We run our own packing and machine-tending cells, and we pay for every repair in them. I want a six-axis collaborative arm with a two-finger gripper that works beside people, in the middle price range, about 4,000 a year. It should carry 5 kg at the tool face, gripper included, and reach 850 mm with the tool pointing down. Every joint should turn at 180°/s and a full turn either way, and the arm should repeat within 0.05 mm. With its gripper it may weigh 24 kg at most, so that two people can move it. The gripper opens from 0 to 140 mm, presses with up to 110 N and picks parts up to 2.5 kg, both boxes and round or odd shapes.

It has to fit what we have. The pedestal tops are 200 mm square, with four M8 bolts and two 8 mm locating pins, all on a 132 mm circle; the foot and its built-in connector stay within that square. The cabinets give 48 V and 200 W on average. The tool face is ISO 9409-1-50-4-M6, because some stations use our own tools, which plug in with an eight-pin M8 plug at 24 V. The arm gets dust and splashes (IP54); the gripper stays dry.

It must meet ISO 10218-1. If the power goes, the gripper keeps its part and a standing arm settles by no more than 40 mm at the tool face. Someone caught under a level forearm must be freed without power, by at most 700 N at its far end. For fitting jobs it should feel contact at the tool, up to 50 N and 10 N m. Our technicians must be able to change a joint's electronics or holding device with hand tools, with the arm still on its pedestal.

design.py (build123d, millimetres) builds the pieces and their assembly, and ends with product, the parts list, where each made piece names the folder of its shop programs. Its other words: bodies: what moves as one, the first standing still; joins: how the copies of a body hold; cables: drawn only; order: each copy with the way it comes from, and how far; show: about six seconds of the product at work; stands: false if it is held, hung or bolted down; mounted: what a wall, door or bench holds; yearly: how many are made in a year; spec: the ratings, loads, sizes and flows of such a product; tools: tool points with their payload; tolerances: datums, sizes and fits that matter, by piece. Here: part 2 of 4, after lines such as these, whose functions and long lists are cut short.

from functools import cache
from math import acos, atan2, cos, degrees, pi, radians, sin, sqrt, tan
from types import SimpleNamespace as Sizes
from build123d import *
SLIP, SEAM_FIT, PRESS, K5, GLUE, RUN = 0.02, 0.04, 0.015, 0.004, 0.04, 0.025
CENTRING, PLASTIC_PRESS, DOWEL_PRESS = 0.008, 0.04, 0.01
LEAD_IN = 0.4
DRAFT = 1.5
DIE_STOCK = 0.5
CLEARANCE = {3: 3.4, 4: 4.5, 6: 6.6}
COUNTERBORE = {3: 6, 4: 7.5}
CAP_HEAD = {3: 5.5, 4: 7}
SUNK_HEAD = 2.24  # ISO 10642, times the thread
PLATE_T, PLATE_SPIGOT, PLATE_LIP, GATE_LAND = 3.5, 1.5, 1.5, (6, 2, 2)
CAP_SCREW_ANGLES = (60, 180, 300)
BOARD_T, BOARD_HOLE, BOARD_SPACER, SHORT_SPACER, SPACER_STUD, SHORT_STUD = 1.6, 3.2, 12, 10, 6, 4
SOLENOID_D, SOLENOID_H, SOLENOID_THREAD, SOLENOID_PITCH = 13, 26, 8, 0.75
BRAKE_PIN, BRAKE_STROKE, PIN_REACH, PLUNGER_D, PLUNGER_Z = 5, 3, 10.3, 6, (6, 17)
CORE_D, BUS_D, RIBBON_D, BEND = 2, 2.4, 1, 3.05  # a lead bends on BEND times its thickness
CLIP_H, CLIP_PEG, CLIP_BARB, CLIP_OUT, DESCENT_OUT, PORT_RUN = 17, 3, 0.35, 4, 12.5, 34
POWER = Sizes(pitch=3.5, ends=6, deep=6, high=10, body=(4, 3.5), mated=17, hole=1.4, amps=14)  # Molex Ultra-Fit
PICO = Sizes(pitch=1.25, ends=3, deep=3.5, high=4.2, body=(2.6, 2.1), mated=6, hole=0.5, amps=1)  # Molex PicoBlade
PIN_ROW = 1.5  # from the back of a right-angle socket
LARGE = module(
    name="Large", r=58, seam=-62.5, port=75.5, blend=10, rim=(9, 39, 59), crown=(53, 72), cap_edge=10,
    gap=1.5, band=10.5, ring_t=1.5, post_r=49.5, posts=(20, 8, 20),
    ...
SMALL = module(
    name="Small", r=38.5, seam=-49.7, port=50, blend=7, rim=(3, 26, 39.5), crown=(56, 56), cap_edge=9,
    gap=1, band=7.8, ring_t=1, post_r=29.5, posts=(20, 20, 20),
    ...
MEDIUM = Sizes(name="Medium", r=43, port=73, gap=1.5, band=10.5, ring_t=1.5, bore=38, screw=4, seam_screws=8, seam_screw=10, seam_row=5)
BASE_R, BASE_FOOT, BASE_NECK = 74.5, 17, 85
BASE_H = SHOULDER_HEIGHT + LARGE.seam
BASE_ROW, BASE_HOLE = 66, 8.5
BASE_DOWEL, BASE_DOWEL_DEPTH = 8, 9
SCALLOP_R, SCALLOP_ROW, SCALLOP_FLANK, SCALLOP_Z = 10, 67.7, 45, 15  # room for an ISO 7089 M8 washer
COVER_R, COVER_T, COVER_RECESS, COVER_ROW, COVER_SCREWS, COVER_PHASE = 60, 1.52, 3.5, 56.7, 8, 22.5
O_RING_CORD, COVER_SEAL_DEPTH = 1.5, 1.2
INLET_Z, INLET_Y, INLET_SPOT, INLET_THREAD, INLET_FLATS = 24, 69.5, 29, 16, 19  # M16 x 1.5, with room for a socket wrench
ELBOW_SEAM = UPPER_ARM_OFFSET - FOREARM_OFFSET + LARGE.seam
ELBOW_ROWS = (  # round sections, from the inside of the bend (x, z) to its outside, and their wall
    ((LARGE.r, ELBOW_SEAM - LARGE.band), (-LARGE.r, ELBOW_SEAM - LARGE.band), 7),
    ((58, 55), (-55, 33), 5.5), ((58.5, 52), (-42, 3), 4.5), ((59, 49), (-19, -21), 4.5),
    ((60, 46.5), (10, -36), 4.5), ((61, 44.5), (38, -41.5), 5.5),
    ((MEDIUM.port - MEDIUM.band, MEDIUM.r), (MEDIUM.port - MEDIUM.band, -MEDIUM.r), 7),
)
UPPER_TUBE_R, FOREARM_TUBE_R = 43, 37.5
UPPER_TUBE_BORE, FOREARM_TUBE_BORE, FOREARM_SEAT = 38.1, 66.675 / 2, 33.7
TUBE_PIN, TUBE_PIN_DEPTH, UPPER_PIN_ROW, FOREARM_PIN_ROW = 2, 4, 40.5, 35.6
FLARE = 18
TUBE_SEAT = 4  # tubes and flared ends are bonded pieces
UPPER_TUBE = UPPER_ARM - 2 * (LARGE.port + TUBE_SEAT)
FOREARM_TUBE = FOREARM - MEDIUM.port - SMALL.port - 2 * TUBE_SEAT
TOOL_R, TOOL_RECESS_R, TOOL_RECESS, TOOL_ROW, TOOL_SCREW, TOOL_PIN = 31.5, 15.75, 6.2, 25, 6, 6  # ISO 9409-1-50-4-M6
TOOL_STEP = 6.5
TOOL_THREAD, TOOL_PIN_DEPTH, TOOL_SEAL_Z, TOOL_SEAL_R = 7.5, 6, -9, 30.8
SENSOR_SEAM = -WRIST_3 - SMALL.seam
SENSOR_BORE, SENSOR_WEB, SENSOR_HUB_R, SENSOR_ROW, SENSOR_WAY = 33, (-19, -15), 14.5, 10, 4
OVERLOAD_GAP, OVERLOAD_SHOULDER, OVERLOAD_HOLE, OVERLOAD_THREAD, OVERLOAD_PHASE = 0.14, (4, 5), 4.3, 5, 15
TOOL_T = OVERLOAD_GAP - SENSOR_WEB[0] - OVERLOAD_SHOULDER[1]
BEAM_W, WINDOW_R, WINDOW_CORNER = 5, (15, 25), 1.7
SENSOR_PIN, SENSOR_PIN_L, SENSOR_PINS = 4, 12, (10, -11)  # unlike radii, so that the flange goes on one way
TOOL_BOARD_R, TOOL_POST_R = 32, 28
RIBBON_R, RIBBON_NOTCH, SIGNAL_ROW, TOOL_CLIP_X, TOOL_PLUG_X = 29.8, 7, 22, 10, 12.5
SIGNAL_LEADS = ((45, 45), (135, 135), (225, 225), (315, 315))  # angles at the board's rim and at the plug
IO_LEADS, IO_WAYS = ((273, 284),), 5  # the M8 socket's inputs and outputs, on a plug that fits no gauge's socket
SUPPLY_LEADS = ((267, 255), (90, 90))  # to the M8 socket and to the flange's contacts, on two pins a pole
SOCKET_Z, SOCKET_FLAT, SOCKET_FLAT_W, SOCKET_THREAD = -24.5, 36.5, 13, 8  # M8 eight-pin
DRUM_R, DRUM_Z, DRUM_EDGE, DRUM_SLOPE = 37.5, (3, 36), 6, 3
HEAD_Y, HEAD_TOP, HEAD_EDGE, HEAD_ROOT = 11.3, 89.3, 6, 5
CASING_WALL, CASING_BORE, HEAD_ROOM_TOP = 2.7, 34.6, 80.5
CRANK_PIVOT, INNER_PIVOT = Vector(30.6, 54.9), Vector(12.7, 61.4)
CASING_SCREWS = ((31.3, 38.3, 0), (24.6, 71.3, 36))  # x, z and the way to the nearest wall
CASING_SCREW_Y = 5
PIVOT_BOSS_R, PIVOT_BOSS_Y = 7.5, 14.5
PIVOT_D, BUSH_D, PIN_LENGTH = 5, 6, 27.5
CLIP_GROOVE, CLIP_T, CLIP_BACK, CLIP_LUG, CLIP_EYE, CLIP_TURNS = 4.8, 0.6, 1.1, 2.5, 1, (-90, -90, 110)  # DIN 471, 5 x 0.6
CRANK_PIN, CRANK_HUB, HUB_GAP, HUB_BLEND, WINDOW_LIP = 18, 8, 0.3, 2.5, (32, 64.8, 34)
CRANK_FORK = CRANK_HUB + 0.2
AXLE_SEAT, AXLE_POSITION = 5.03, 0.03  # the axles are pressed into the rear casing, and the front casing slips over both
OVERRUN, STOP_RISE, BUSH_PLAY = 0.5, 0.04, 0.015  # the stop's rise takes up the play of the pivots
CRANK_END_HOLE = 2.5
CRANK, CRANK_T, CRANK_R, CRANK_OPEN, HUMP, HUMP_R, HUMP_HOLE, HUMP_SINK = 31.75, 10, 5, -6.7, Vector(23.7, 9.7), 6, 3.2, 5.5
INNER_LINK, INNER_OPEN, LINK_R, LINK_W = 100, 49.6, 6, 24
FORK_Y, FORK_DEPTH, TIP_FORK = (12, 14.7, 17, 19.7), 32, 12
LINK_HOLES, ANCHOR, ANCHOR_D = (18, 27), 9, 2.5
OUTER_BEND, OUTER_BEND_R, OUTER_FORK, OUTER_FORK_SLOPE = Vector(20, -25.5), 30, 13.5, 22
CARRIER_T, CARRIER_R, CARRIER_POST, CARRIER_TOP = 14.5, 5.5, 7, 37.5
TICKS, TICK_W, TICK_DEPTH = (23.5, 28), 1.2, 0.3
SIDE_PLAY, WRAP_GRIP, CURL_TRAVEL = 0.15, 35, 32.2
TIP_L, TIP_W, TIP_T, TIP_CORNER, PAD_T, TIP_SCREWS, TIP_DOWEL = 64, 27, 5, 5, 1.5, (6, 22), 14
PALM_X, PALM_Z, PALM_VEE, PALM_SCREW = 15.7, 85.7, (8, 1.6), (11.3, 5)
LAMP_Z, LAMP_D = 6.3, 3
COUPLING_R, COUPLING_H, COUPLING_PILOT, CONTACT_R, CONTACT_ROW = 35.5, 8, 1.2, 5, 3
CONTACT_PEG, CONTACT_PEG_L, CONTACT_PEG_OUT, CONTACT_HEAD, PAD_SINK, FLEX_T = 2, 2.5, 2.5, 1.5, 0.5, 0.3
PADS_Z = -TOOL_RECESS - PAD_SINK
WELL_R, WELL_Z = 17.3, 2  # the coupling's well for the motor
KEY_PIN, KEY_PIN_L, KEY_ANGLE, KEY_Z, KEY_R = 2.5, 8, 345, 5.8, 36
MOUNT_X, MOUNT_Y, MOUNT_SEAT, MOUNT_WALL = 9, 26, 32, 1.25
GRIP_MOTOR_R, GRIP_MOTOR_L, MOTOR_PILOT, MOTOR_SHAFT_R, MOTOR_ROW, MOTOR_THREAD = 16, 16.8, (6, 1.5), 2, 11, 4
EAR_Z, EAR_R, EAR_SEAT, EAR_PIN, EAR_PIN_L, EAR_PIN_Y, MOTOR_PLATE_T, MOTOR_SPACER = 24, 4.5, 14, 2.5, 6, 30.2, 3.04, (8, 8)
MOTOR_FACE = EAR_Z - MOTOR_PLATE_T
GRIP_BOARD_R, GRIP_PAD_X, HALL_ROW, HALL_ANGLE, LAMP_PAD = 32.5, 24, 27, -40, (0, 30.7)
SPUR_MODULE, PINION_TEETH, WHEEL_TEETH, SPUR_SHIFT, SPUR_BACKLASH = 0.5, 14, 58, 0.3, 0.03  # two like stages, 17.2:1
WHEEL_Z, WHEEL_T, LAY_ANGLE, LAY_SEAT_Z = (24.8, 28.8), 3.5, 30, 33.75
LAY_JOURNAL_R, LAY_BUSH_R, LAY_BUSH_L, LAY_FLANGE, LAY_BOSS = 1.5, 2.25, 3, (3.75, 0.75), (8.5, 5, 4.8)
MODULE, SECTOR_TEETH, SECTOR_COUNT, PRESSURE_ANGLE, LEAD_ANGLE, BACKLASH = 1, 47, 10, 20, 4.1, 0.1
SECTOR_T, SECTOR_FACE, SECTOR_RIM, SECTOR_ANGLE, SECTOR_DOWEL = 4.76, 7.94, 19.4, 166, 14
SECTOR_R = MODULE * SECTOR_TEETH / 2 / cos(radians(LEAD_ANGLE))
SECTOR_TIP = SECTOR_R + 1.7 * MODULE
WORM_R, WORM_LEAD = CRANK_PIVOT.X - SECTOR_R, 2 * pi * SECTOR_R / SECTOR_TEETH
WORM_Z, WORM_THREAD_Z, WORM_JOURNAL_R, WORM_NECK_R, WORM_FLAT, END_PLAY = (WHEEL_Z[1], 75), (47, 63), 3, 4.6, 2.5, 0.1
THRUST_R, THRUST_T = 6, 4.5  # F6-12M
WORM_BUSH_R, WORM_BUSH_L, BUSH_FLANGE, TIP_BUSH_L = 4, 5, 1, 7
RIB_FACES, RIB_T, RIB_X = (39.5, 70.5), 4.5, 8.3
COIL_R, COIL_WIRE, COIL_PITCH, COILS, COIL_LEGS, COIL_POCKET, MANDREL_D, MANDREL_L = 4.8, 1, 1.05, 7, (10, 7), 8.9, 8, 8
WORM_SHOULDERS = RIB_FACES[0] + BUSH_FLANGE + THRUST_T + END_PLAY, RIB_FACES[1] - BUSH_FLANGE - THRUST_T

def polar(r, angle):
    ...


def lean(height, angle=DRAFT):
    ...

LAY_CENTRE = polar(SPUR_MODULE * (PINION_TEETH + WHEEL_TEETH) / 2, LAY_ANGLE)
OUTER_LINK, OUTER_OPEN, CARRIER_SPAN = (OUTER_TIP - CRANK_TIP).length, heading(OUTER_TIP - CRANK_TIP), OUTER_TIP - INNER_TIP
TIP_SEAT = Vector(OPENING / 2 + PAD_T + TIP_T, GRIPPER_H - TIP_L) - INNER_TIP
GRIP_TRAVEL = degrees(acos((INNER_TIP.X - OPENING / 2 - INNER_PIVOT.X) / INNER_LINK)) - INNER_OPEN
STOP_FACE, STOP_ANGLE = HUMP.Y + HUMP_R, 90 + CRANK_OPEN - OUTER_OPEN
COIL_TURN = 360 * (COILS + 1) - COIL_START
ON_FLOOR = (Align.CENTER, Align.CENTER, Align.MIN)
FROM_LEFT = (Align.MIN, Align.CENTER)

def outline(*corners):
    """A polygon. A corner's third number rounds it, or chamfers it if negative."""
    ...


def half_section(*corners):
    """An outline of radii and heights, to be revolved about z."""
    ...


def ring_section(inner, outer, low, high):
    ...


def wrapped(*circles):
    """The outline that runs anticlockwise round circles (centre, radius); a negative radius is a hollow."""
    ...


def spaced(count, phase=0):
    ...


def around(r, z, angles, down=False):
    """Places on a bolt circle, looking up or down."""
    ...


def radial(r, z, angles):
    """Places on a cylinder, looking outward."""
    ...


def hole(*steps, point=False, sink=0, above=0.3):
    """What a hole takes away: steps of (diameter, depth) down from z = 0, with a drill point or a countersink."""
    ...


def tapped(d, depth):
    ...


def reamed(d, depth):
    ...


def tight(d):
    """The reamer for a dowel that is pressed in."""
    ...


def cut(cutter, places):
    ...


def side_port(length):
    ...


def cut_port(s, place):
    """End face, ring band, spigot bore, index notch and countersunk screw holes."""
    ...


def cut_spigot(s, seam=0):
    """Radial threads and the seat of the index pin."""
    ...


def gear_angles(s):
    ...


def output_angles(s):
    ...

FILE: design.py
def raceway(s, r):
    middle, half = (s.race_z + s.brim_z) / 2 + 1, s.screw - 0.5
    return [(r, middle - half), (r + half, middle), (r, middle + half)]


def make_output_inner_ring(s):
    """With its crossed rollers, drawn as one ridge."""
    r = s.race_r - RUN
    with BuildPart() as ring:
        revolve(half_section((s.pitch_r + 1, s.race_z), (r, s.race_z), *raceway(s, r), (r, s.brim_z), (s.pitch_r + 1, s.brim_z)), Axis.Z)
        cut(hole((s.screw, 2 * s.screw)), around(s.output_row, s.race_z, output_angles(s), down=True))
    return ring.part


def make_output_outer_ring(s):
    with BuildPart() as ring:
        revolve(half_section((s.race_r + 2, s.race_z), (s.race_r + 2, s.race_z + 2.5), (s.race_r, s.race_z + 2.5), *raceway(s, s.race_r),
                             (s.race_r, s.brim_z), (s.gear_r - CENTRING, s.brim_z), (s.gear_r - CENTRING, s.race_z)), Axis.Z)
        cut(hole((CLEARANCE[s.screw], s.brim_z - s.race_z)), around(s.gear_row, s.brim_z, gear_angles(s)))
    return ring.part


def ball_track(r, width):
    return [(r, 0.3 * width), (r - 0.1 * width, width / 2), (r, 0.7 * width)]


def make_bearing_inner(bore, outside, width):
    land = bore / 2 + 0.16 * (outside - bore)
    with BuildPart() as ring:
        revolve(half_section((bore / 2, 0, -0.3), (land, 0), *ball_track(land, width), (land, width), (bore / 2, width, -0.3)), Axis.Z)
    return ring.part


def make_bearing_outer(bore, outside, width):
    """With its balls and shields."""
    shield, land = bore / 2 + 0.16 * (outside - bore) + RUN, outside / 2 - 0.16 * (outside - bore)
    with BuildPart() as ring:
        revolve(half_section((shield, 0.3), (land, 0.3), (land, 0), (outside / 2, 0), (outside / 2, width), (land, width), (land, width - 0.3),
                             (shield, width - 0.3), *reversed(ball_track(shield, width))), Axis.Z)
    return ring.part


def make_solenoid():
    """It stands on the rear plate at z = 0, with its threaded nose below."""
    nose, guide, bore, floor = -PLATE_T, BRAKE_PIN / 2 + RUN, PLUNGER_D / 2 + RUN, PLUNGER_Z[0] - BRAKE_STROKE
    with BuildPart() as solenoid:
        revolve(half_section((guide, nose + 0.1), (SOLENOID_THREAD / 2, nose + 0.1, -LEAD_IN), (SOLENOID_THREAD / 2, 0), (SOLENOID_D / 2, 0, -0.3),
                             (SOLENOID_D / 2, SOLENOID_H, -0.5), (0, SOLENOID_H), (0, SOLENOID_H - 1), (bore, SOLENOID_H - 1), (bore, floor), (guide, floor)), Axis.Z)
        revolve(ring_section(1.7, bore, PLUNGER_Z[1], SOLENOID_H - 1), Axis.Z)
        with Locations((0, 0, SOLENOID_H)), GridLocations(SOLENOID_D + 1, 0, 2, 1):
            Box(2, SOLENOID_D, 8, mode=Mode.SUBTRACT)
    return solenoid.part


def make_brake_pin():
    """The solenoid's plunger, drawn pulled in."""
    low, top = PLUNGER_Z
    with BuildPart() as pin:
        revolve(half_section((0, -PIN_REACH), (BRAKE_PIN / 2, -PIN_REACH, -0.3), (BRAKE_PIN / 2, low), (PLUNGER_D / 2, low), (PLUNGER_D / 2, top), (0, top)), Axis.Z)
    return pin.part


def plug_outline(kind, ways):
    """One corner is cut off as the key."""
    x, y = kind.body[0] / 2, ((ways - 1) * kind.pitch + kind.body[1]) / 2
    return outline((-x, -y), (x, -y), (x, y, -1), (-x, y))


def make_socket(kind, ways):
    with BuildPart() as socket:
        Box(kind.deep, (ways - 1) * kind.pitch + kind.ends, kind.high, align=ON_FLOOR)
        extrude(Plane.XY.offset(kind.high / 3) * plug_outline(kind, ways), amount=kind.high, mode=Mode.SUBTRACT)
    return socket.part


def make_plug(kind, ways):
    with BuildPart() as plug:
        extrude(Plane.XY.offset(kind.high / 3) * plug_outline(kind, ways), amount=kind.mated - kind.high / 3)
        chamfer(plug.edges().group_by(Axis.Z)[0], 0.3)
    return plug.part


def make_block(length, width, height):
    """Encoder readers, strain gauges and thermal pads."""
    with BuildPart() as block:
        Box(length, width, height, align=ON_FLOOR)
    return block.part


# ================================================================ base, elbow and tubes
def scallop():
    """One bolt pocket of the base, on +x."""
    apex, mouth = SCALLOP_ROW - SCALLOP_R / sin(radians(SCALLOP_FLANK)), BASE_R + 5
    half = lean(mouth - apex, SCALLOP_FLANK)
    return outline((apex, 0, SCALLOP_R), (mouth, -half), (mouth, half))


BASE_SEAM = Pos(0, 0, BASE_H)
INLET = radial(INLET_Y, INLET_Z, [90])[0]


def make_base():
    s = LARGE
    with BuildPart() as base:
        revolve(half_section((s.bore, COVER_RECESS), (COVER_R + 0.3, COVER_RECESS), (COVER_R + 0.3, 0, -LEAD_IN), (BASE_R, 0, -0.8), (BASE_R, BASE_FOOT, 15),
                             (s.r, BASE_NECK, 30), (s.r, BASE_H), (s.bore, BASE_H)), Axis.Z)
        Cylinder(s.bore + O_RING_CORD, COVER_RECESS + COVER_SEAL_DEPTH, align=ON_FLOOR, mode=Mode.SUBTRACT)
        cut_port(s, BASE_SEAM)
        for angle in spaced(4, 45):
            extrude(Rot(0, 0, angle) * Pos(0, 0, SCALLOP_Z) * scallop(), amount=BASE_H, mode=Mode.SUBTRACT)
        cut(hole((BASE_HOLE, SCALLOP_Z)), around(BASE_ROW, SCALLOP_Z, spaced(4, 45)))
        cut(reamed(BASE_DOWEL, BASE_DOWEL_DEPTH), around(BASE_ROW, 0, spaced(2), down=True))
        cut(tapped(3, 8), around(COVER_ROW, COVER_RECESS, spaced(COVER_SCREWS, COVER_PHASE), down=True))
        cut(hole((INLET_SPOT, 0), (INLET_THREAD, 20), above=10), [INLET])
    return base.part


def make_base_cover():
    with BuildPart() as cover:
        Cylinder(COVER_R, COVER_T, align=ON_FLOOR)
        with PolarLocations(COVER_ROW, COVER_SCREWS, COVER_PHASE):
            Hole(CLEARANCE[3] / 2)
    return cover.part


def elbow_bend(hollow=False):
    """The bend between the two bands, or the room inside it."""
    with BuildPart() as bend:
        for inner, outer, wall in ELBOW_ROWS:
            a, b = Vector(inner[0], 0, inner[1]), Vector(outer[0], 0, outer[1])
            with BuildSketch(Plane((a + b) / 2, x_dir=a - b, z_dir=(a - b).cross(Vector(0, 1, 0)))):
                Circle((a - b).length / 2 - wall * hollow)
        loft()
    return bend.part


ELBOW_PORTS = ((LARGE, Pos(0, 0, ELBOW_SEAM)), (MEDIUM, side_port(MEDIUM.port)))


def make_elbow():
    with BuildPart() as elbow:
        add(elbow_bend())
        add(elbow_bend(hollow=True), mode=Mode.SUBTRACT)
        for s, place in ELBOW_PORTS:
            revolve(place * ring_section(s.bore - 1, s.r - 1, -s.band, 0), Axis.Z.located(place))
            cut_port(s, place)
    return elbow.part


def spigot_corners(s, inside):
    return [(inside, -s.band, -LEAD_IN), (s.bore - SEAM_FIT, -s.band, -0.6), (s.bore - SEAM_FIT, 0), (s.r - s.ring_t, 0), (s.r - s.ring_t, s.gap), (s.r, s.gap)]


def tube_pin_seat(row):
    return Pos(-row, 0, TUBE_SEAT)


def make_flared_flange(s, tube_r, pin_row, lip, waist):
    """A tube's flared end: the tube is bonded into it, clocked by a dowel in its end face."""
    inside = min(s.bore - 7, tube_r - 5)
    with BuildPart() as flange:
        revolve(half_section(*spigot_corners(s, inside), (s.r, lip, 3), (tube_r + 2, waist, 6), (tube_r + 0.9, FLARE, -0.3), (tube_r + GLUE, FLARE, -0.3),
                             (tube_r + GLUE, TUBE_SEAT), (inside, TUBE_SEAT)), Axis.Z)
        cut_spigot(s)
        cut(reamed(tight(TUBE_PIN), TUBE_PIN_DEPTH), [tube_pin_seat(pin_row)])
    return flange.part


def make_upper_flange():
    return make_flared_flange(LARGE, UPPER_TUBE_R, UPPER_PIN_ROW, 6, 13)


def make_forearm_flange():
    return make_flared_flange(MEDIUM, FOREARM_TUBE_R, FOREARM_PIN_ROW, 4, 10)


def make_wrist_flange():
    s, plug = SMALL, FOREARM_SEAT - GLUE
    with BuildPart() as flange:
        revolve(half_section(*spigot_corners(s, s.bore - 5.5), (s.r, TUBE_SEAT, -1), (plug, TUBE_SEAT), (plug, FLARE, -0.6), (plug - 2.5, FLARE, -LEAD_IN),
                             (plug - 2.5, TUBE_SEAT + 2), (s.bore - 5.5, TUBE_SEAT - 1)), Axis.Z)
        cut_spigot(s)
        cut(hole((tight(TUBE_PIN), TUBE_SEAT)), [tube_pin_seat(FOREARM_PIN_ROW)])
    return flange.part


UPPER_TUBE_HOLES = around(UPPER_PIN_ROW, 0, [180], down=True) + around(UPPER_PIN_ROW, UPPER_TUBE, [180])
FOREARM_TUBE_HOLES = around(FOREARM_PIN_ROW, 0, [180], down=True) + around(FOREARM_PIN_ROW, FOREARM_TUBE, [0])
FOREARM_SEAT_Z = FOREARM_TUBE - FLARE + TUBE_SEAT - 1


def make_upper_tube():
    with BuildPart() as tube:
        revolve(half_section((UPPER_TUBE_BORE, 0, -0.3), (UPPER_TUBE_R, 0, -0.3), (UPPER_TUBE_R, UPPER_TUBE, -0.3), (UPPER_TUBE_BORE, UPPER_TUBE, -0.3)), Axis.Z)
        cut(reamed(TUBE_PIN + SLIP, TUBE_PIN_DEPTH + 0.5), UPPER_TUBE_HOLES)
    return tube.part


def make_forearm_tube():
    """Its far end is bored for the wrist flange's plug."""
    with BuildPart() as tube:
        revolve(half_section((FOREARM_TUBE_BORE, 0, -0.3), (FOREARM_TUBE_R, 0, -0.3), (FOREARM_TUBE_R, FOREARM_TUBE, -0.3), (FOREARM_SEAT, FOREARM_TUBE, -0.3),
                             (FOREARM_SEAT, FOREARM_SEAT_Z), (FOREARM_TUBE_BORE, FOREARM_SEAT_Z - 1)), Axis.Z)
        cut(reamed(TUBE_PIN + SLIP, TUBE_PIN_DEPTH + 0.5), FOREARM_TUBE_HOLES)
    return tube.part


# ================================================================ sensing flange
SENSOR_PORT = Pos(0, 0, SENSOR_SEAM) * Rot(180, 0, 0)
TOOL_SOCKET = radial(SOCKET_FLAT, SOCKET_Z, [270])[0]
HUB_TOP = 1 - TOOL_T


def sensor_pins(z):
    return [Pos(0, y, z) for y in SENSOR_PINS]


def contact_peg(r, z):
    return Pos(r + CONTACT_PEG_OUT, 0, z)


def contact_head(r, play=0):
    return wrapped(((0, 0), r + 1 + play), ((r + CONTACT_PEG_OUT, 0), CONTACT_PEG + play))


def overload_stops(z, down=False):
    """The web's rim lies between the flange's back and the heads of four shoulder screws, with OVERLOAD_GAP to each.
    They meet at 22 N m of tilt or 2.9 kN of thrust, with 290 or 390 MPa in the beams, which yield at 500."""
    return around(TOOL_POST_R, z, spaced(4, OVERLOAD_PHASE), down)


def sensor_windows():
    """The four windows between the measuring beams."""
    with BuildSketch() as windows:
        Circle(WINDOW_R[1])
        Circle(WINDOW_R[0], mode=Mode.SUBTRACT)
        for angle in (0, 90):
            Rectangle(3 * WINDOW_R[1], BEAM_W, rotation=angle, mode=Mode.SUBTRACT)
        fillet(windows.vertices(), WINDOW_CORNER)
    return windows.sketch


def make_sensor_body():
    s, (back, front), land = SMALL, SENSOR_WEB, -TOOL_T - OVERLOAD_GAP
    with BuildPart() as body:
        revolve(half_section((SENSOR_BORE, SENSOR_SEAM), (s.r, SENSOR_SEAM), (s.r, -TOOL_STEP, -1.5), (TOOL_R + 0.5, -TOOL_STEP, -0.6), (TOOL_R + 0.5, land),
                             (WINDOW_R[1], land), (WINDOW_R[1], front),
                             (SENSOR_HUB_R - SLIP, front), (SENSOR_HUB_R - SLIP, HUB_TOP, -0.3), (SENSOR_WAY, HUB_TOP), (SENSOR_WAY, back), (SENSOR_BORE, back, 1)), Axis.Z)
        cut_port(s, SENSOR_PORT)
        extrude(Plane.XY.offset(back) * sensor_windows(), amount=front - back, mode=Mode.SUBTRACT)
        cut(hole((CLEARANCE[4], HUB_TOP - back)), around(SENSOR_ROW, HUB_TOP, spaced(4, 45)))
        cut(hole((SENSOR_PIN + SLIP, HUB_TOP - back)), sensor_pins(HUB_TOP))
        cut(hole((3, land - back)), around(TOOL_POST_R, land, CAP_SCREW_ANGLES))
        cut(hole((OVERLOAD_HOLE, land - back)), overload_stops(land))
        with Locations(TOOL_SOCKET):
            Box(SOCKET_FLAT_W, s.r, 5, align=ON_FLOOR, mode=Mode.SUBTRACT)
        cut(hole((SOCKET_THREAD, 5)), [TOOL_SOCKET])
    return body.part


def make_tool_flange():
    with BuildPart() as flange:
        revolve(half_section((SENSOR_WAY, HUB_TOP), (SENSOR_HUB_R, HUB_TOP), (SENSOR_HUB_R, -TOOL_T, -0.3), (TOOL_R, -TOOL_T, -0.5), (TOOL_R, TOOL_SEAL_Z - 1),
                             (TOOL_SEAL_R, TOOL_SEAL_Z - 1), (TOOL_SEAL_R, TOOL_SEAL_Z + 1), (TOOL_R, TOOL_SEAL_Z + 1), (TOOL_R, 0, -0.5),
                             (TOOL_RECESS_R, 0, -0.5), (TOOL_RECESS_R, -TOOL_RECESS), (SENSOR_WAY, -TOOL_RECESS)), Axis.Z)
        cut(tapped(TOOL_SCREW, TOOL_THREAD), around(TOOL_ROW, 0, spaced(4, 45)))
        cut(reamed(TOOL_PIN, TOOL_PIN_DEPTH), around(TOOL_ROW, 0, [270]))
        cut(hole((4, TOOL_T)), around(SENSOR_ROW, 0, spaced(4, 45)))
        cut(hole((tight(SENSOR_PIN), TOOL_T)), sensor_pins(0))
        extrude(Plane.XY.offset(PADS_Z - CONTACT_HEAD) * contact_head(SENSOR_WAY, 0.2), amount=TOOL_RECESS, dir=(0, 0, 1), mode=Mode.SUBTRACT)
        cut(hole((CONTACT_PEG + 0.1, CONTACT_PEG_L + 0.5), point=True), [contact_peg(SENSOR_WAY, PADS_Z - CONTACT_HEAD)])
        cut(tapped(3, OVERLOAD_THREAD + 1), overload_stops(-TOOL_T, down=True))
    return flange.part


def make_connector(thread, shank, flats, barrel, hexagon=False):
    """A panel connector: thread below z = 0, a collar (a hexagon, or round with two flats) and the mating barrel above."""
    with BuildPart() as connector:
        revolve(half_section((0, -shank), (thread / 2, -shank, -LEAD_IN), (thread / 2, barrel, -LEAD_IN), (thread / 2 - 1.2, barrel), (thread / 2 - 1.2, 4), (0, 4)), Axis.Z)
        with BuildSketch():
            if hexagon:
                RegularPolygon(flats / 2, 6, major_radius=False)
            else:
                Circle(0.55 * flats)
                Rectangle(flats, 2 * flats, mode=Mode.INTERSECT)
        extrude(amount=3.5 if hexagon else 2.5)
    return connector.part


def contact_body(r, low, seat):
    """A plastic body that is pressed into a bore; a peg under its head's ear clocks it."""
    with BuildPart() as body:
        revolve(half_section((0, low), (r + PLASTIC_PRESS, low, -LEAD_IN), (r + PLASTIC_PRESS, seat), (0, seat)), Axis.Z)
        extrude(Plane.XY.offset(seat) * contact_head(r), amount=CONTACT_HEAD, dir=(0, 0, 1))
        with Locations(contact_peg(r, seat - CONTACT_PEG_L)):
            Cylinder(CONTACT_PEG / 2, CONTACT_PEG_L, align=ON_FLOOR)
    return body.part


def make_flange_contacts():
    """Four pads for the coupling's spring contacts. They lie under the recess's floor, where no tool's spigot reaches them."""
    return contact_body(SENSOR_WAY, HUB_TOP, PADS_Z - CONTACT_HEAD)


def make_o_ring(bore, cord=O_RING_CORD):
    with BuildPart() as ring:
        Torus((bore + cord) / 2, cord / 2)
    return ring.part


# ================================================================ gripper
def across(x, z, y=0):
    """A place in the gripper that looks along +y, toward the front."""
    return Pos(x, y, z) * Rot(-90, 0, 0)


def mounts(z):
    return [Pos(x, y, z) for y in (MOUNT_Y, -MOUNT_Y) for x in (MOUNT_X, -MOUNT_X)]


def casing_screws(y):
    return [across(side * x, z, y) for x, z, _ in CASING_SCREWS for side in (1, -1)]


RISER = Pos(-GRIP_PAD_X, 0) * Rot(0, 0, 90)
EAR_PINS = around(EAR_PIN_Y, EAR_Z, spaced(2, 90))
MOTOR_SCREWS = around(MOTOR_ROW, EAR_Z, spaced(3, 90))
LAY_BEARINGS = [Pos(LAY_CENTRE) * Pos(0, 0, EAR_Z), Pos(LAY_CENTRE) * Pos(0, 0, LAY_SEAT_Z) * Rot(180, 0, 0)]
KEY_SEAT = radial(GRIP_BOARD_R, KEY_Z, [KEY_ANGLE])[0]
KEY_DEPTH = KEY_PIN_L - KEY_R + GRIP_BOARD_R
KEY_NOTCH_TOP = KEY_Z + KEY_PIN / 2 + 0.3


def key_notch():
    """Only the rear casing has it: turned round, the gripper stands 4 mm off its contacts."""
    half, end = KEY_PIN / 2 + 0.2, KEY_R + 0.6
    return Rot(0, 0, KEY_ANGLE - 180) * outline((GRIP_BOARD_R - 1, -half), (end, -half, 1.2), (end, half, 1.2), (GRIP_BOARD_R - 1, half))


def make_coupling():
    spigot, pilot, seat = TOOL_RECESS_R - SLIP, CASING_BORE - 0.04, DRUM_Z[0]
    with BuildPart() as coupling:
        revolve(half_section((CONTACT_R, -3), (spigot, -3, -LEAD_IN), (spigot, 0), (COUPLING_R, 0, -0.3), (COUPLING_R, seat), (pilot, seat),
                             (pilot, seat + COUPLING_PILOT, -0.3), (GRIP_BOARD_R, seat + COUPLING_PILOT), (GRIP_BOARD_R, COUPLING_H, -0.3),
                             (WELL_R, COUPLING_H), (WELL_R, WELL_Z), (CONTACT_R, WELL_Z, -0.3)), Axis.Z)
        cut(hole((CLEARANCE[TOOL_SCREW], COUPLING_H), sink=SUNK_HEAD * TOOL_SCREW), around(TOOL_ROW, COUPLING_H, spaced(4, 45)))
        cut(hole((tight(TOOL_PIN), COUPLING_H)), around(TOOL_ROW, COUPLING_H, [270]))
        cut(hole((4, COUPLING_H)), mounts(COUPLING_H))
        cut(hole((2 * CONTACT_R, COUPLING_H)), [RISER * Pos(0, 0, COUPLING_H)])
        cut(hole((CONTACT_PEG + 0.1, CONTACT_PEG_L + 0.5), point=True), [contact_peg(CONTACT_R, WELL_Z), RISER * contact_peg(CONTACT_R, COUPLING_H)])
        cut(reamed(tight(KEY_PIN), KEY_DEPTH), [KEY_SEAT])
    return coupling.part


def head_outline(inset=0, top=HEAD_TOP, low=24):
    """The casing's flat head, seen from the front."""
    side = DRUM_R - 0.6 - inset
    right = [((side, low), 0), ((side + 14 + inset, 38.8), -14 - inset), (CRANK_PIVOT, 11.7 - inset), ((15 + lean(HEAD_TOP - inset - top, 34), top - 11 + inset), 11 - inset)]
    return Plane.XZ * wrapped(*right, *[((-Vector(c).X, Vector(c).Y), r) for c, r in reversed(right)])


@cache
def casing_skin():
    """The outside of the half that lies toward +y."""
    low, top = DRUM_Z[0] - 3, DRUM_Z[1]
    with BuildPart() as skin:
        extrude(head_outline(), amount=HEAD_Y, dir=(0, 1, 0))
        draft([f for f in skin.faces() if abs(f.normal_at().Y) < 0.5], Plane.XZ.reverse(), DRAFT)
        fillet([e for e in skin.faces().sort_by(Axis.Y)[-1].edges() if e.center().Z > 26], HEAD_EDGE)
        revolve(half_section((0, low), (DRUM_R, low), (DRUM_R, top - 0.5, DRUM_EDGE), (0, top - 0.5 + lean(DRUM_R, DRUM_SLOPE))), Axis.Z, 180)
        with BuildPart():  # the blend between head and drum
            extrude(Plane.YZ * outline((1, top - 3), (HEAD_Y + 8, top - 3), (HEAD_Y + 8, top - 0.6), (HEAD_Y + 0.2, top + 0.7, HEAD_ROOT + 1),
                                       (HEAD_Y - 0.5, top + 8), (1, top + 8)), amount=DRUM_R, both=True)
            extrude(outline((-32, 1), (32, 1), (21, HEAD_Y + 8), (-21, HEAD_Y + 8)), amount=HEAD_TOP, mode=Mode.INTERSECT)
        with Locations([across(side * INNER_PIVOT.X, INNER_PIVOT.Y, HEAD_Y - 1) for side in (1, -1)]):
            Cone(PIVOT_BOSS_R + 0.2, PIVOT_BOSS_R, PIVOT_BOSS_Y - HEAD_Y + 1, align=ON_FLOOR)
    return skin.part

@cache
def casing_room():
    """The cored inside of a half, round its bosses, ribs and lug."""
    depth, ceiling, bore = HEAD_Y - CASING_WALL, DRUM_Z[1] - 4.5, CASING_BORE - DIE_STOCK
    with BuildPart() as room:
        extrude(head_outline(CASING_WALL + 0.4, HEAD_ROOM_TOP), amount=depth, dir=(0, 1, 0))
        draft([f for f in room.faces() if abs(f.normal_at().Y) < 0.5], Plane.XZ.reverse(), 3)
        fillet([e for e in room.faces().sort_by(Axis.Y)[-1].edges() if e.center().Z > 26], HEAD_EDGE - CASING_WALL)
        revolve(half_section((0, -5), (bore, -5), (bore, ceiling + 0.5, 3), (0, ceiling + 0.5 + lean(bore, DRUM_SLOPE))), Axis.Z, 180)
        for side in (1, -1):
            for x, z, way in CASING_SCREWS:
                with BuildSketch(across(side * (x + polar(2, way).X), z + polar(2, way).Y)):
                    SlotCenterToCenter(4, 6.8, rotation=-side * way)
                extrude(amount=depth + 1, taper=-11, mode=Mode.SUBTRACT)
            x, z, way = WINDOW_LIP
            with BuildSketch(across(side * (x + polar(2, way).X), z + polar(2, way).Y)):
                SlotCenterToCenter(4, 4.8, rotation=-side * way)
            extrude(amount=depth + 1, taper=-3, mode=Mode.SUBTRACT)
            with Locations(across(side * CRANK_PIVOT.X, CRANK_PIVOT.Y, CRANK_T / 2 - 0.3), across(side * INNER_PIVOT.X, INNER_PIVOT.Y, depth - 1)):
                Cone(4.5, 5, 5, align=ON_FLOOR, mode=Mode.SUBTRACT)
        for z in (RIB_FACES[0] - RIB_T / 2 + 0.3, RIB_FACES[1] + RIB_T / 2 - 0.3):
            with BuildSketch(across(0, z)):
                RectangleRounded(2 * RIB_X, RIB_T, 1)
            extrude(amount=depth + 1, taper=-2, mode=Mode.SUBTRACT)
        for width, z in ((2 * MOUNT_X + 10, MOUNT_SEAT - 3), (7, EAR_Z - 0.3)):
            with BuildSketch(across(0, z + 8, MOUNT_Y - COUNTERBORE[4] / 2 - MOUNT_WALL)):
                RectangleRounded(width, 16, 1)
            extrude(amount=14, taper=-DRAFT, mode=Mode.SUBTRACT)
        width, height, y = LAY_BOSS
        with BuildSketch(across(LAY_CENTRE.X, LAY_SEAT_Z - 0.4 + height / 2, y)):
            RectangleRounded(width, height, 1)
        extrude(amount=depth + 0.5 - y, taper=-3, mode=Mode.SUBTRACT)
    return room.part


def crank_window():
    """The milled way for the right-hand crank, as x and z. Its floor stops the opening, and the crank's round hub keeps it shut."""
    floor, roof, reach = CRANK_OPEN - OVERRUN, CRANK_OPEN + GRIP_TRAVEL, 24
    low, high = CRANK_PIVOT + polar(CRANK_R, floor - 90), CRANK_PIVOT + polar(CRANK_R + 0.5, roof + 90)
    with BuildSketch() as window:
        Polygon(low, low + polar(reach, floor), high + polar(reach, roof), high, align=None)
        with Locations(CRANK_PIVOT):
            Circle(CRANK_HUB + HUB_GAP)
        fillet(window.vertices().sort_by_distance(CRANK_PIVOT)[:2], HUB_BLEND)
    return window.sketch


def make_casing(front):
    with BuildPart() as casing:
        add(casing_skin())
        add(casing_room(), mode=Mode.SUBTRACT)
        split(bisect_by=Plane.XY.offset(DRUM_Z[0]))
        Cylinder(CASING_BORE, DRUM_Z[0] + COUPLING_PILOT + 0.3, align=ON_FLOOR, mode=Mode.SUBTRACT)
        # seats of the worm's bearings
        with Locations((0, 0, sum(RIB_FACES) / 2)):
            Box(2 * RIB_X + 1, 2 * THRUST_R + 1, RIB_FACES[1] - RIB_FACES[0], mode=Mode.SUBTRACT)
            Cylinder(WORM_BUSH_R, RIB_FACES[1] - RIB_FACES[0] + 2 * RIB_T + 2, mode=Mode.SUBTRACT)
        for turn in (0, 180):
            extrude(Rot(0, 0, turn) * (Plane.XZ * crank_window()), amount=CRANK_T / 2 + SIDE_PLAY, both=True, mode=Mode.SUBTRACT)
        for side in (1, -1):
            cut(hole((AXLE_SEAT if front else tight(PIVOT_D), CRANK_PIN / 2 + 0.2), (PIVOT_D - 0.2, CRANK_PIN / 2 + 0.8)),
                [across(side * CRANK_PIVOT.X, CRANK_PIVOT.Y) * Rot(180, 0, 0)])
            cut(hole((4, 8)), [across(side * INNER_PIVOT.X, INNER_PIVOT.Y, PIVOT_BOSS_Y)])
        with Locations((0, 0, PALM_Z)):
            Box(2 * PALM_X, 3 * HEAD_Y, 5, align=ON_FLOOR, mode=Mode.SUBTRACT)
        cut(tapped(3, 7), [Pos(*PALM_SCREW, PALM_Z)])
        cut(hole((COUNTERBORE[4], 0), (CLEARANCE[4], 5), above=8), mounts(MOUNT_SEAT)[:2])
        cut(hole((EAR_SEAT, 0), (3, 6), (2.5, 7), point=True, above=3), [Pos(0, MOUNT_Y, EAR_Z) * Rot(180, 0, 0)])
        cut(reamed(tight(EAR_PIN), EAR_PIN_L / 2), [EAR_PINS[0] * Rot(180, 0, 0)])
        if front:
            cut(hole((2 * LAY_FLANGE[0] + 2, 0), (2 * LAY_BUSH_R, LAY_BUSH_L - 0.5), (2 * LAY_BUSH_R - 0.2, LAY_BUSH_L + 0.1), above=2), LAY_BEARINGS[1:])
            cut(hole((COUNTERBORE[3] + 0.5, 0), (CLEARANCE[3], CASING_SCREW_Y), above=DRUM_R), casing_screws(CASING_SCREW_Y))
            cut(hole((LAMP_D, 5)), [across(0, LAMP_Z, DRUM_R)])
        else:
            cut(tapped(3, 6), [place * Rot(180, 0, 0) for place in casing_screws(0)])
            extrude(key_notch(), amount=KEY_NOTCH_TOP, mode=Mode.SUBTRACT)
    return casing.part


def crank_outline():
    with BuildSketch() as crank:
        add(wrapped(((0, 0), CRANK_R), ((CRANK, 0), CRANK_R), ((CRANK, STOP_FACE - CRANK_R), CRANK_R), (HUMP, HUMP_R + STOP_RISE), ((12.5, 10.1), -5)))
        add(wrapped(((0, 0), CRANK_R), (polar(SECTOR_DOWEL, SECTOR_ANGLE), CRANK_R)))
        Circle(CRANK_HUB)
        fillet(crank.vertices().sort_by_distance((0, 0, 0))[:4], HUB_BLEND)
    return crank.sketch


CRANK_END = Pos(CRANK + CRANK_R, HUMP.Y) * Rot(0, 90, 0)
HUMP_FACES = [Pos(HUMP) * Rot(turn, 0, 0) * Pos(0, 0, CRANK_T / 2) for turn in (0, 180)]


def make_crank():
    with BuildPart() as crank:
        extrude(crank_outline(), amount=CRANK_T / 2, both=True)
        with Locations((CRANK_FORK, 0)):
            Box(30, 30, SECTOR_T + 0.1, align=(Align.MAX, Align.CENTER, Align.CENTER), mode=Mode.SUBTRACT)
        with Locations((0, 0), (CRANK, 0)):
            Hole(BUSH_D / 2)
        with Locations(polar(SECTOR_DOWEL, SECTOR_ANGLE)):
            Hole(tight(4) / 2)
        cut(hole((HUMP_HOLE, CRANK_T), sink=HUMP_SINK), HUMP_FACES)
        with Locations((CRANK, HUMP.Y)):
            Hole(PIVOT_D / 2)
        cut(hole((CRANK_END_HOLE, CRANK_R)), [CRANK_END])
    return crank.part


def sector_blank():
    """The teeth lie a quarter pitch off the x axis, so that the turned-over sector meets the worm's far side."""
    step = 360 / SECTOR_TEETH
    first, last = (-SECTOR_COUNT / 2 - 0.25) * step, (SECTOR_COUNT / 2 - 0.25) * step
    with BuildSketch() as blank:
        with BuildLine():
            rim = CenterArc((0, 0), SECTOR_TIP, first, last - first)
            hub = CenterArc((0, 0), CRANK_HUB, 45, 270)
            Polyline(rim @ 1, polar(SECTOR_R - 2, last), polar(SECTOR_R - 6, last - 9), hub @ 0)
            Polyline(hub @ 1, polar(SECTOR_R - 6, first + 12), polar(SECTOR_R - 2, first), rim @ 0)
        make_face()
        fillet(blank.vertices().sort_by_distance((0, 0, 0))[:4], HUB_BLEND)
    return blank.sketch


def throat(z):
    """How far the teeth rise round the worm, at z from the middle of their face."""
    r = WORM_R + MODULE / 2
    return r - sqrt(r ** 2 - z ** 2)


def tooth_gap(shift):
    """One involute gap of the sector, on +x."""
    angle = atan2(tan(radians(PRESSURE_ANGLE)), cos(radians(LEAD_ANGLE)))
    base, flank = SECTOR_R * cos(angle), []
    for r in (SECTOR_R - 1.25 * MODULE + shift, SECTOR_R + shift / 2, SECTOR_TIP + 0.2):
        roll = acos(base / r)
        flank.append(polar(r, degrees(pi / 2 / SECTOR_TEETH + (BACKLASH / 2 - shift * tan(angle)) / SECTOR_R + tan(roll) - roll - tan(angle) + angle)))
    other = [Vector(p.X, -p.Y) for p in flank]
    with BuildSketch() as gap:
        with BuildLine():
            ThreePointArc(*flank)
            ThreePointArc(*other)
            Line(flank[0], other[0])
            Line(flank[-1], other[-1])
        make_face()
    return gap.sketch


def make_sector():
    """A throated worm wheel: at full grip its flanks bear 400 MPa along their lines of contact, and its roots 75 MPa."""
    stations = [(SECTOR_FACE / 2 + 0.1) * k / 3 for k in range(-3, 4)]
    with BuildPart() as sector:
        extrude(sector_blank(), amount=SECTOR_FACE / 2, both=True)
        cut(hole((2 * SECTOR_RIM, (SECTOR_FACE - SECTOR_T) / 2)), [Rot(turn, 0, 0) * Pos(0, 0, SECTOR_FACE / 2) for turn in (0, 180)])
        Torus(CRANK_PIVOT.X, WORM_R - MODULE, rotation=(0, 0, 180), mode=Mode.SUBTRACT)
        gap = loft([Pos(0, 0, z) * Rot(0, 0, degrees(lean(z, LEAD_ANGLE) / SECTOR_R)) * tooth_gap(throat(z)) for z in stations], mode=Mode.PRIVATE)
        cut(gap, [Rot(0, 0, (k - SECTOR_COUNT / 2 - 0.25) * 360 / SECTOR_TEETH) for k in range(SECTOR_COUNT + 1)])
        Hole(BUSH_D / 2)
        with Locations((SECTOR_DOWEL, 0)):
            Hole(tight(4) / 2)
    return sector.part


WHEEL_SEAT_R = WORM_JOURNAL_R - 0.005
WORM_ROOT = WORM_R - 1.25 * MODULE
WORM_GAP = WORM_LEAD / 2 + BACKLASH - 2 * lean(1.25 * MODULE, PRESSURE_ANGLE)


def worm_blank():
    journal, tip, (low, top), shoulders = WHEEL_SEAT_R, WORM_R + MODULE, WORM_THREAD_Z, WORM_SHOULDERS
    with BuildPart() as blank:
        revolve(half_section((0, WORM_Z[0]), (journal, WORM_Z[0], -LEAD_IN), (journal, shoulders[0]),
                             (WORM_NECK_R, shoulders[0]), (WORM_NECK_R, low), (tip, low, -1), (tip, top, -1), (WORM_NECK_R, top), (WORM_NECK_R, shoulders[1]),
                             (journal, shoulders[1]), (journal, WORM_Z[1], -LEAD_IN), (0, WORM_Z[1])), Axis.Z)
    return blank.part


def cut_wheel_flat(z):
    """The flat that drives a spur wheel; the wheel is pressed home against its end."""
    cut(make_block(2, 8, WHEEL_T), [Pos(WORM_FLAT + 1, 0, z)])


def make_worm():
    tip, low = WORM_R + MODULE, WORM_THREAD_Z[0]
    wide = WORM_GAP / 2 + lean(tip + 0.3 - WORM_ROOT, PRESSURE_ANGLE)
    with BuildPart() as worm:
        add(worm_blank())
        with BuildLine(mode=Mode.PRIVATE) as turn:
            Helix(WORM_LEAD, WORM_LEAD, WORM_R)
        groove = sweep(half_section((WORM_ROOT, -WORM_GAP / 2), (tip + 0.3, -wide), (tip + 0.3, wide), (WORM_ROOT, WORM_GAP / 2)), turn.line, is_frenet=True, mode=Mode.PRIVATE)
        for k in range(-1, 6):
            cut(groove, [Pos(0, 0, low + k * WORM_LEAD)])
        cut_wheel_flat(WHEEL_Z[1])
    return worm.part


def make_flanged_bush(journal_r, seat_r, length, flange_r, flange_t):
    """Its flange lies on the seat's face at z = 0, and takes the thrust."""
    bore, seat, end = journal_r + SLIP, seat_r + PRESS, flange_t - length
    with BuildPart() as bush:
        revolve(half_section((bore, end), (seat, end, -0.3), (seat, 0), (flange_r, 0), (flange_r, flange_t), (bore, flange_t)), Axis.Z)
    return bush.part


def make_thrust_race():
    """The standing washer, with balls and cage."""
    bore, washer, top = WORM_JOURNAL_R + 0.1, THRUST_T / 3, 2 * THRUST_T / 3
    with BuildPart() as race:
        revolve(half_section((bore, 0), (THRUST_R, 0), (THRUST_R, washer), (THRUST_R - 0.5, washer), (THRUST_R - 0.5, top), (bore, top)), Axis.Z)
    return race.part


def inner_link_plan():
    """The forks, seen along the link's depth."""
    narrow, wide, waist, ears = FORK_Y
    start, end, tip = -LINK_R - 0.5, INNER_LINK + LINK_R + 0.5, CARRIER_T / 2 + SIDE_PLAY
    half = [(FORK_DEPTH, narrow, 3.3), (12.5, narrow, 3.3), (9.2, wide, 3.3), (start, wide), (start, ears), (10.5, ears, 4), (15, waist, 4), (37, waist, 5),
            (43, LINK_W / 2, 4), (end, LINK_W / 2), (end, tip), (INNER_LINK - TIP_FORK - 2, tip, 3.3)]
    return Plane.XZ * outline(*half, *[(c[0], -c[1], *c[2:]) for c in reversed(half)])


def make_inner_link():
    with BuildPart() as link:
        extrude(inner_link_plan(), amount=LINK_R, both=True)
        extrude(wrapped(((0, 0), LINK_R), ((INNER_LINK, 0), LINK_R)), amount=LINK_W, both=True, mode=Mode.INTERSECT)
        Hole(BUSH_D / 2)
        with Locations((INNER_LINK, 0)):
            Hole(PIVOT_D / 2)
        with Locations([(x, 0) for x in LINK_HOLES]):
            Hole(ANCHOR_D / 2)
        with Locations((INNER_LINK - ANCHOR, 0)):
            Hole(tight(ANCHOR_D) / 2)
    return link.part


OUTER_HOLES = ((0, 0), (OUTER_LINK, 0), polar(HUMP.Y, STOP_ANGLE))  # a pin through the last and the crank locks the pads parallel
OUTER_SLOTS = (  # a point on the floor, the way out, and the width; the floors have square corners
    (polar(STOP_FACE, STOP_ANGLE), STOP_ANGLE + 180, CRANK_T + 2 * SIDE_PLAY),
    (Vector(OUTER_LINK, 0) - polar(OUTER_FORK, OUTER_FORK_SLOPE), OUTER_FORK_SLOPE, CARRIER_T + 2 * SIDE_PLAY),
)


def outer_link_outline():
    return wrapped(((0, 0), LINK_R), (OUTER_BEND, LINK_R - OUTER_BEND_R), ((OUTER_LINK, 0), LINK_R), (OUTER_BEND, OUTER_BEND_R + LINK_R))


def make_outer_link():
    with BuildPart() as link:
        extrude(outer_link_outline(), amount=LINK_W / 2, both=True)
        for floor, way, width in OUTER_SLOTS:
            with Locations(Pos(floor) * Rot(0, 0, way)):
                Box(30, 40, width, align=(Align.MIN, Align.CENTER, Align.CENTER), mode=Mode.SUBTRACT)
        with Locations(*OUTER_HOLES):
            Hole(PIVOT_D / 2)
    return link.part


def spring_pocket():
    """The floor of the slot between the carrier's cheeks; the spring's last leg bears on it."""
    top, half = COIL_LEGS[1] + 2.2, COIL_POCKET / 2
    return Plane.YZ.offset(COIL_R + COIL_WIRE / 2) * outline((-14, -half), (top, -half, 2.5), (top, half, 2.5), (-14, half))


def carrier_holes(heights):
    return [Pos(TIP_SEAT.X + CARRIER_POST, TIP_SEAT.Y + h) * Rot(0, 90, 0) for h in heights]


def carrier_outline():
    face, back = TIP_SEAT.X, TIP_SEAT.X + CARRIER_POST
    return wrapped(((0, 0), CARRIER_R), (CARRIER_SPAN, CARRIER_R), ((back + 6, 8), -6), ((back, CARRIER_TOP - 5), 0), ((back - 2, CARRIER_TOP), 0),
                   ((face, CARRIER_TOP), 0), ((face - 3.3, 7.8), -3.3))


def make_carrier():
    with BuildPart() as carrier:
        extrude(carrier_outline(), amount=CARRIER_T / 2, both=True)
        with Locations((0, 0), CARRIER_SPAN):
            Hole(BUSH_D / 2)
        extrude(spring_pocket(), amount=3 * CARRIER_R, dir=(-1, 0, 0), mode=Mode.SUBTRACT)
        with Locations([(TIP_SEAT.X + CARRIER_POST / 2, y, side * CARRIER_T / 2) for y in TICKS for side in (1, -1)]):
            Box(CARRIER_POST + 2, TICK_W, 2 * TICK_DEPTH, mode=Mode.SUBTRACT)
        cut(hole((COUNTERBORE[3], 3.2), (CLEARANCE[3], CARRIER_POST)), carrier_holes(TIP_SCREWS))
        cut(hole((tight(3), CARRIER_POST)), carrier_holes([TIP_DOWEL]))
    return carrier.part


def tip_outline():
    return outline((0, -TIP_W / 2, 1), (TIP_L, -TIP_W / 2, TIP_CORNER), (TIP_L, TIP_W / 2, TIP_CORNER), (0, TIP_W / 2, 1))


def make_fingertip():
    with BuildPart() as tip:
        extrude(tip_outline(), amount=TIP_T)
        with Locations([(x, 0) for x in (*TIP_SCREWS, TIP_DOWEL)]):
            Hole(1.5)
    return tip.part


def make_finger_pad():
    with BuildPart() as pad:
        extrude(Plane.XY.offset(TIP_T) * tip_outline(), amount=PAD_T)
    return pad.part


PALM_SCREWS = [Rot(0, 0, turn) * Pos(*PALM_SCREW, HEAD_TOP - PALM_Z) for turn in (0, 180)]


def make_palm_pad():
    x, height = PALM_X - 0.1, HEAD_TOP - PALM_Z
    with BuildPart() as pad:
        with BuildSketch():
            RectangleRounded(2 * x, 2 * HEAD_Y - 1, 1)
        extrude(amount=height, taper=DRAFT)
        extrude(Plane.XZ * outline((-PALM_VEE[0], height), (0, height - PALM_VEE[1], 3), (PALM_VEE[0], height)), amount=HEAD_Y, both=True, mode=Mode.SUBTRACT)
        cut(hole((CLEARANCE[3], height), sink=SUNK_HEAD * 3), PALM_SCREWS)
    return pad.part


COIL_H = COIL_PITCH * COIL_TURN / 360
COIL_ENDS = ((Vector(COIL_R, 0, 0), Vector(0, -1, 0)), (polar(COIL_R, COIL_TURN) + (0, 0, COIL_H), polar(1, COIL_TURN + 90)))
COIL_TIPS = [end + leg * length for (end, leg), length in zip(COIL_ENDS, COIL_LEGS)]


def make_finger_spring():
    """The coil has 0.3 of play on its mandrel, and the first leg runs 3.8 past the anchor."""
    with BuildPart() as spring:
        with BuildLine():
            coil = Helix(COIL_PITCH, COIL_H, COIL_R)
        with BuildSketch(Plane(coil @ 0, z_dir=coil % 0)):
            Circle(COIL_WIRE / 2)
        sweep(is_frenet=True)
        for (end, leg), length in zip(COIL_ENDS, COIL_LEGS):
            extrude(spring.faces().filter_by(GeomType.PLANE).sort_by_distance(end)[0], amount=length, dir=leg)
    return spring.part


def make_pivot_pin():
    r, groove, end, seat = PIVOT_D / 2 - 0.005, CLIP_GROOVE / 2, PIN_LENGTH / 2, LINK_W / 2
    half = [(r, seat), (groove, seat), (groove, seat + CLIP_T + 0.1), (r, seat + CLIP_T + 0.1), (r, end, -0.3), (0, end)]
    with BuildPart() as pin:
        revolve(half_section(*half, *[(c[0], -c[1], *c[2:]) for c in reversed(half)]), Axis.Z)
    return pin.part


# The tool board lies face down in the sensor, so its angles run against the tool's.
TOOL_CLIPS = around(TOOL_CLIP_X, BOARD_T, spaced(2))
TOOL_POWER_ROW, TOOL_BUS_ROW = (Rot(0, 0, turn) * Pos(PIN_ROW - kind.mated - TOOL_PLUG_X - spare, 0, BOARD_T) for kind, turn, spare in ((POWER, 180, 0), (PICO, 0, 5)))
SIGNAL_SOCKETS, IO_SOCKETS, SUPPLY_SOCKETS = (around(SIGNAL_ROW, BOARD_T, [-plug for _, plug in leads]) for leads in (SIGNAL_LEADS, IO_LEADS, SUPPLY_LEADS))


def make_tool_board():
    """Its leads come up through notches to plugs on the open side; a key reaches the sensor screws through it."""
    with BuildPart() as board:
        with BuildSketch():
            Circle(TOOL_BOARD_R)
            with Locations(around(RIBBON_R - RIBBON_D + 5, 0, spaced(4, 45) + spaced(2, 90))):
                RectangleRounded(10, RIBBON_NOTCH, 1.5, mode=Mode.SUBTRACT)
        extrude(amount=BOARD_T)
        with Locations(around(TOOL_POST_R, 0, CAP_SCREW_ANGLES)):
            Hole(BOARD_HOLE / 2)
        with Locations(around(SENSOR_ROW, 0, spaced(4, 45))):
            Hole(CLEARANCE[4] / 2)
        with Locations(TOOL_CLIPS):
            Hole(CLIP_PEG / 2)
    return board.part


def make_gripper_board():
    """A ring round the motor."""
    with BuildPart() as board:
        Cylinder(GRIP_BOARD_R, BOARD_T, align=ON_FLOOR)
        Hole(GRIP_MOTOR_R + 0.5)
        with Locations((0, MOUNT_Y), (0, -MOUNT_Y)):
            Hole(BOARD_HOLE / 2)
        with Locations(mounts(0)):
            Hole(2.6)
    return board.part


def spur_tip(teeth, shift):
    return SPUR_MODULE * (teeth / 2 + 1 + shift)


def spur_outline(teeth, shift):
    """Involute teeth, one of them on +x."""
    angle, pitch_r, tip = radians(PRESSURE_ANGLE), SPUR_MODULE * teeth / 2, spur_tip(teeth, shift)
    base, root = pitch_r * cos(angle), tip - 2.25 * SPUR_MODULE
    thick, foot = SPUR_MODULE * (pi / 2 + 2 * shift * tan(angle)) - SPUR_BACKLASH, max(base, root)

    def flank(r, middle, side):
        roll = acos(base / max(r, base))
        return polar(r, middle + side * degrees(thick / 2 / pitch_r + tan(angle) - angle - tan(roll) + roll))

    with BuildSketch() as gear:
        with BuildLine():
            for middle in spaced(teeth):
                for side in (1, -1):
                    ThreePointArc(*[flank(r, middle, side) for r in (foot, (foot + tip) / 2, tip)])
                    if root < base:
                        Line(flank(root, middle, side), flank(base, middle, side))
                Line(flank(tip, middle, -1), flank(tip, middle, 1))
                Line(flank(root, middle, 1), flank(root, middle + 360 / teeth, -1))
        make_face()
    return gear.sketch


def wheel_bore():
    with BuildSketch() as bore:
        Circle(WHEEL_SEAT_R - DOWEL_PRESS)
        with Locations((WORM_FLAT + SLIP, 0)):
            Rectangle(2, 8, align=FROM_LEFT, mode=Mode.SUBTRACT)
    return bore.sketch


def make_spur_wheel():
    """One on the layshaft and one on the worm. At full grip the second bears 90 N: 160 MPa at its roots, 910 MPa on its flanks."""
    with BuildPart() as wheel:
        extrude(spur_outline(WHEEL_TEETH, -SPUR_SHIFT), amount=WHEEL_T, dir=(0, 0, 1))
        extrude(wheel_bore(), amount=WHEEL_T, mode=Mode.SUBTRACT)
    return wheel.part


PINION_Z = WHEEL_Z[0] + WHEEL_T, LAY_SEAT_Z - LAY_FLANGE[1] - END_PLAY


def layshaft_blank():
    journal, tip, seat, (low, top) = LAY_JOURNAL_R - 0.005, spur_tip(PINION_TEETH, SPUR_SHIFT), WHEEL_Z[0], PINION_Z
    with BuildPart() as blank:
        revolve(half_section((0, seat - LAY_BUSH_L), (journal, seat - LAY_BUSH_L, -0.3), (journal, seat), (WHEEL_SEAT_R, seat, -0.3), (WHEEL_SEAT_R, low), (tip, low),
                             (tip, top, -0.3), (journal, top), (journal, top + LAY_BUSH_L, -0.3), (0, top + LAY_BUSH_L)), Axis.Z)
    return blank.part


def make_layshaft():
    """The second stage's pinion is cut on it."""
    low, top = PINION_Z
    with BuildPart() as shaft:
        add(layshaft_blank())
        with BuildSketch(Plane.XY.offset(low)):
            Circle(spur_tip(PINION_TEETH, SPUR_SHIFT) + 1)
            add(spur_outline(PINION_TEETH, SPUR_SHIFT), mode=Mode.SUBTRACT)
        extrude(amount=top - low, mode=Mode.SUBTRACT)
        cut_wheel_flat(WHEEL_Z[0])
    return shaft.part


def motor_plate_outline():
    y = MOUNT_Y + EAR_SEAT / 2 - 0.3 - EAR_R
    return wrapped(((0, -y), EAR_R), (LAY_CENTRE, LAY_FLANGE[0] + 2), ((MOUNT_X, MOUNT_Y), -3), ((0, y), EAR_R), ((0, 0), GRIP_MOTOR_R))


def make_motor_plate():
    """Two dowels place it under the casing; it centres the motor and holds the layshaft's lower bush."""
    with BuildPart() as plate:
        extrude(Plane.XY.offset(MOTOR_FACE) * motor_plate_outline(), amount=MOTOR_PLATE_T, dir=(0, 0, 1))
        for d, places in ((2 * (MOTOR_PILOT[0] + DOWEL_PRESS), [Pos(0, 0, EAR_Z)]), (2 * LAY_BUSH_R, LAY_BEARINGS[:1]), (EAR_PIN + 0.03, EAR_PINS),
                          (CLEARANCE[3], around(MOUNT_Y, EAR_Z, spaced(2, 90)))):
            cut(hole((d, MOTOR_PLATE_T)), places)
        cut(hole((CLEARANCE[3], MOTOR_PLATE_T), sink=SUNK_HEAD * 3), MOTOR_SCREWS)
    return plate.part


MOTOR_THREADS = [place * Pos(0, 0, -MOTOR_PLATE_T) for place in MOTOR_SCREWS]


def make_gripper_motor():
    low, (pilot, height) = MOTOR_FACE - GRIP_MOTOR_L, MOTOR_PILOT
    with BuildPart() as motor:
        revolve(half_section((0, low), (GRIP_MOTOR_R, low, -0.5), (GRIP_MOTOR_R, MOTOR_FACE, -0.3), (pilot, MOTOR_FACE), (pilot, MOTOR_FACE + height, -0.3),
                             (MOTOR_SHAFT_R + RUN, MOTOR_FACE + height), (MOTOR_SHAFT_R + RUN, low + 1), (0, low + 1)), Axis.Z)
        cut(hole((3, MOTOR_THREAD)), MOTOR_THREADS)
    return motor.part


def make_gripper_motor_output():
    """The motor's shaft, with the pinion that it is sold with."""
    low = WHEEL_Z[0] - 0.5
    with BuildPart() as shaft:
        revolve(ring_section(0, MOTOR_SHAFT_R, MOTOR_FACE - GRIP_MOTOR_L + 1.1, low), Axis.Z)
        extrude(Plane.XY.offset(low) * spur_outline(PINION_TEETH, SPUR_SHIFT), amount=PINION_Z[0] - low, dir=(0, 0, 1))
    return shaft.part


def make_contact_block(low, seat, pins):
    """Four spring contacts, from and to the heights `pins`. A flat lead joins the block on the flange's pads to the one under the gripper's board."""
    with BuildPart() as block:
        add(contact_body(CONTACT_R, low, seat))
        with Locations(around(CONTACT_ROW, pins[0], spaced(4, 45))):
            Cylinder(0.6, pins[1] - pins[0], align=ON_FLOOR)
    return block.part


def make_lamp():
    with BuildPart() as lamp:
        revolve(half_section((0, -2.5), (LAMP_D / 2 - GLUE, -2.5), (LAMP_D / 2 - GLUE, 0.3, 0.8), (0, 0.3)), Axis.Z)
    return lamp.part


# ================================================================ standard parts
def key_socket(flats, top, depth):
    extrude(Plane.XY.offset(top - depth) * outline(*[tuple(polar(flats / sqrt(3), a))[:2] for a in spaced(6)]), amount=depth, mode=Mode.SUBTRACT)


def shank(d, length):
    return [(0, -length), (d / 2, -length, -0.12 * d)]


def make_cap_screw(d, length):  # ISO 4762
    with BuildPart() as screw:
        revolve(half_section(*shank(d, length), (d / 2, 0), (CAP_HEAD[d] / 2, 0), (CAP_HEAD[d] / 2, d, -0.1 * d), (0, d)), Axis.Z)
        key_socket(d / 2 + 1, d, 0.55 * d)
    return screw.part


def make_sunk_screw(d, length):  # ISO 10642
    with BuildPart() as screw:
        revolve(half_section(*shank(d, length), (d / 2, (1 - SUNK_HEAD) * d / 2), (SUNK_HEAD * d / 2, 0), (0, 0)), Axis.Z)
        key_socket({3: 2, 4: 2.5, 6: 4}[d], 0, 0.44 * d)
    return screw.part


def make_button_screw(length):  # ISO 7380 M3
    with BuildPart() as screw:
        revolve(half_section(*shank(3, length), (1.5, 0), (2.85, 0), (2.85, 0.25), (2.35, 1.1, 1.5), (1.25, 1.65), (0, 1.65)), Axis.Z)
        key_socket(2, 1.65, 1)
    return screw.part
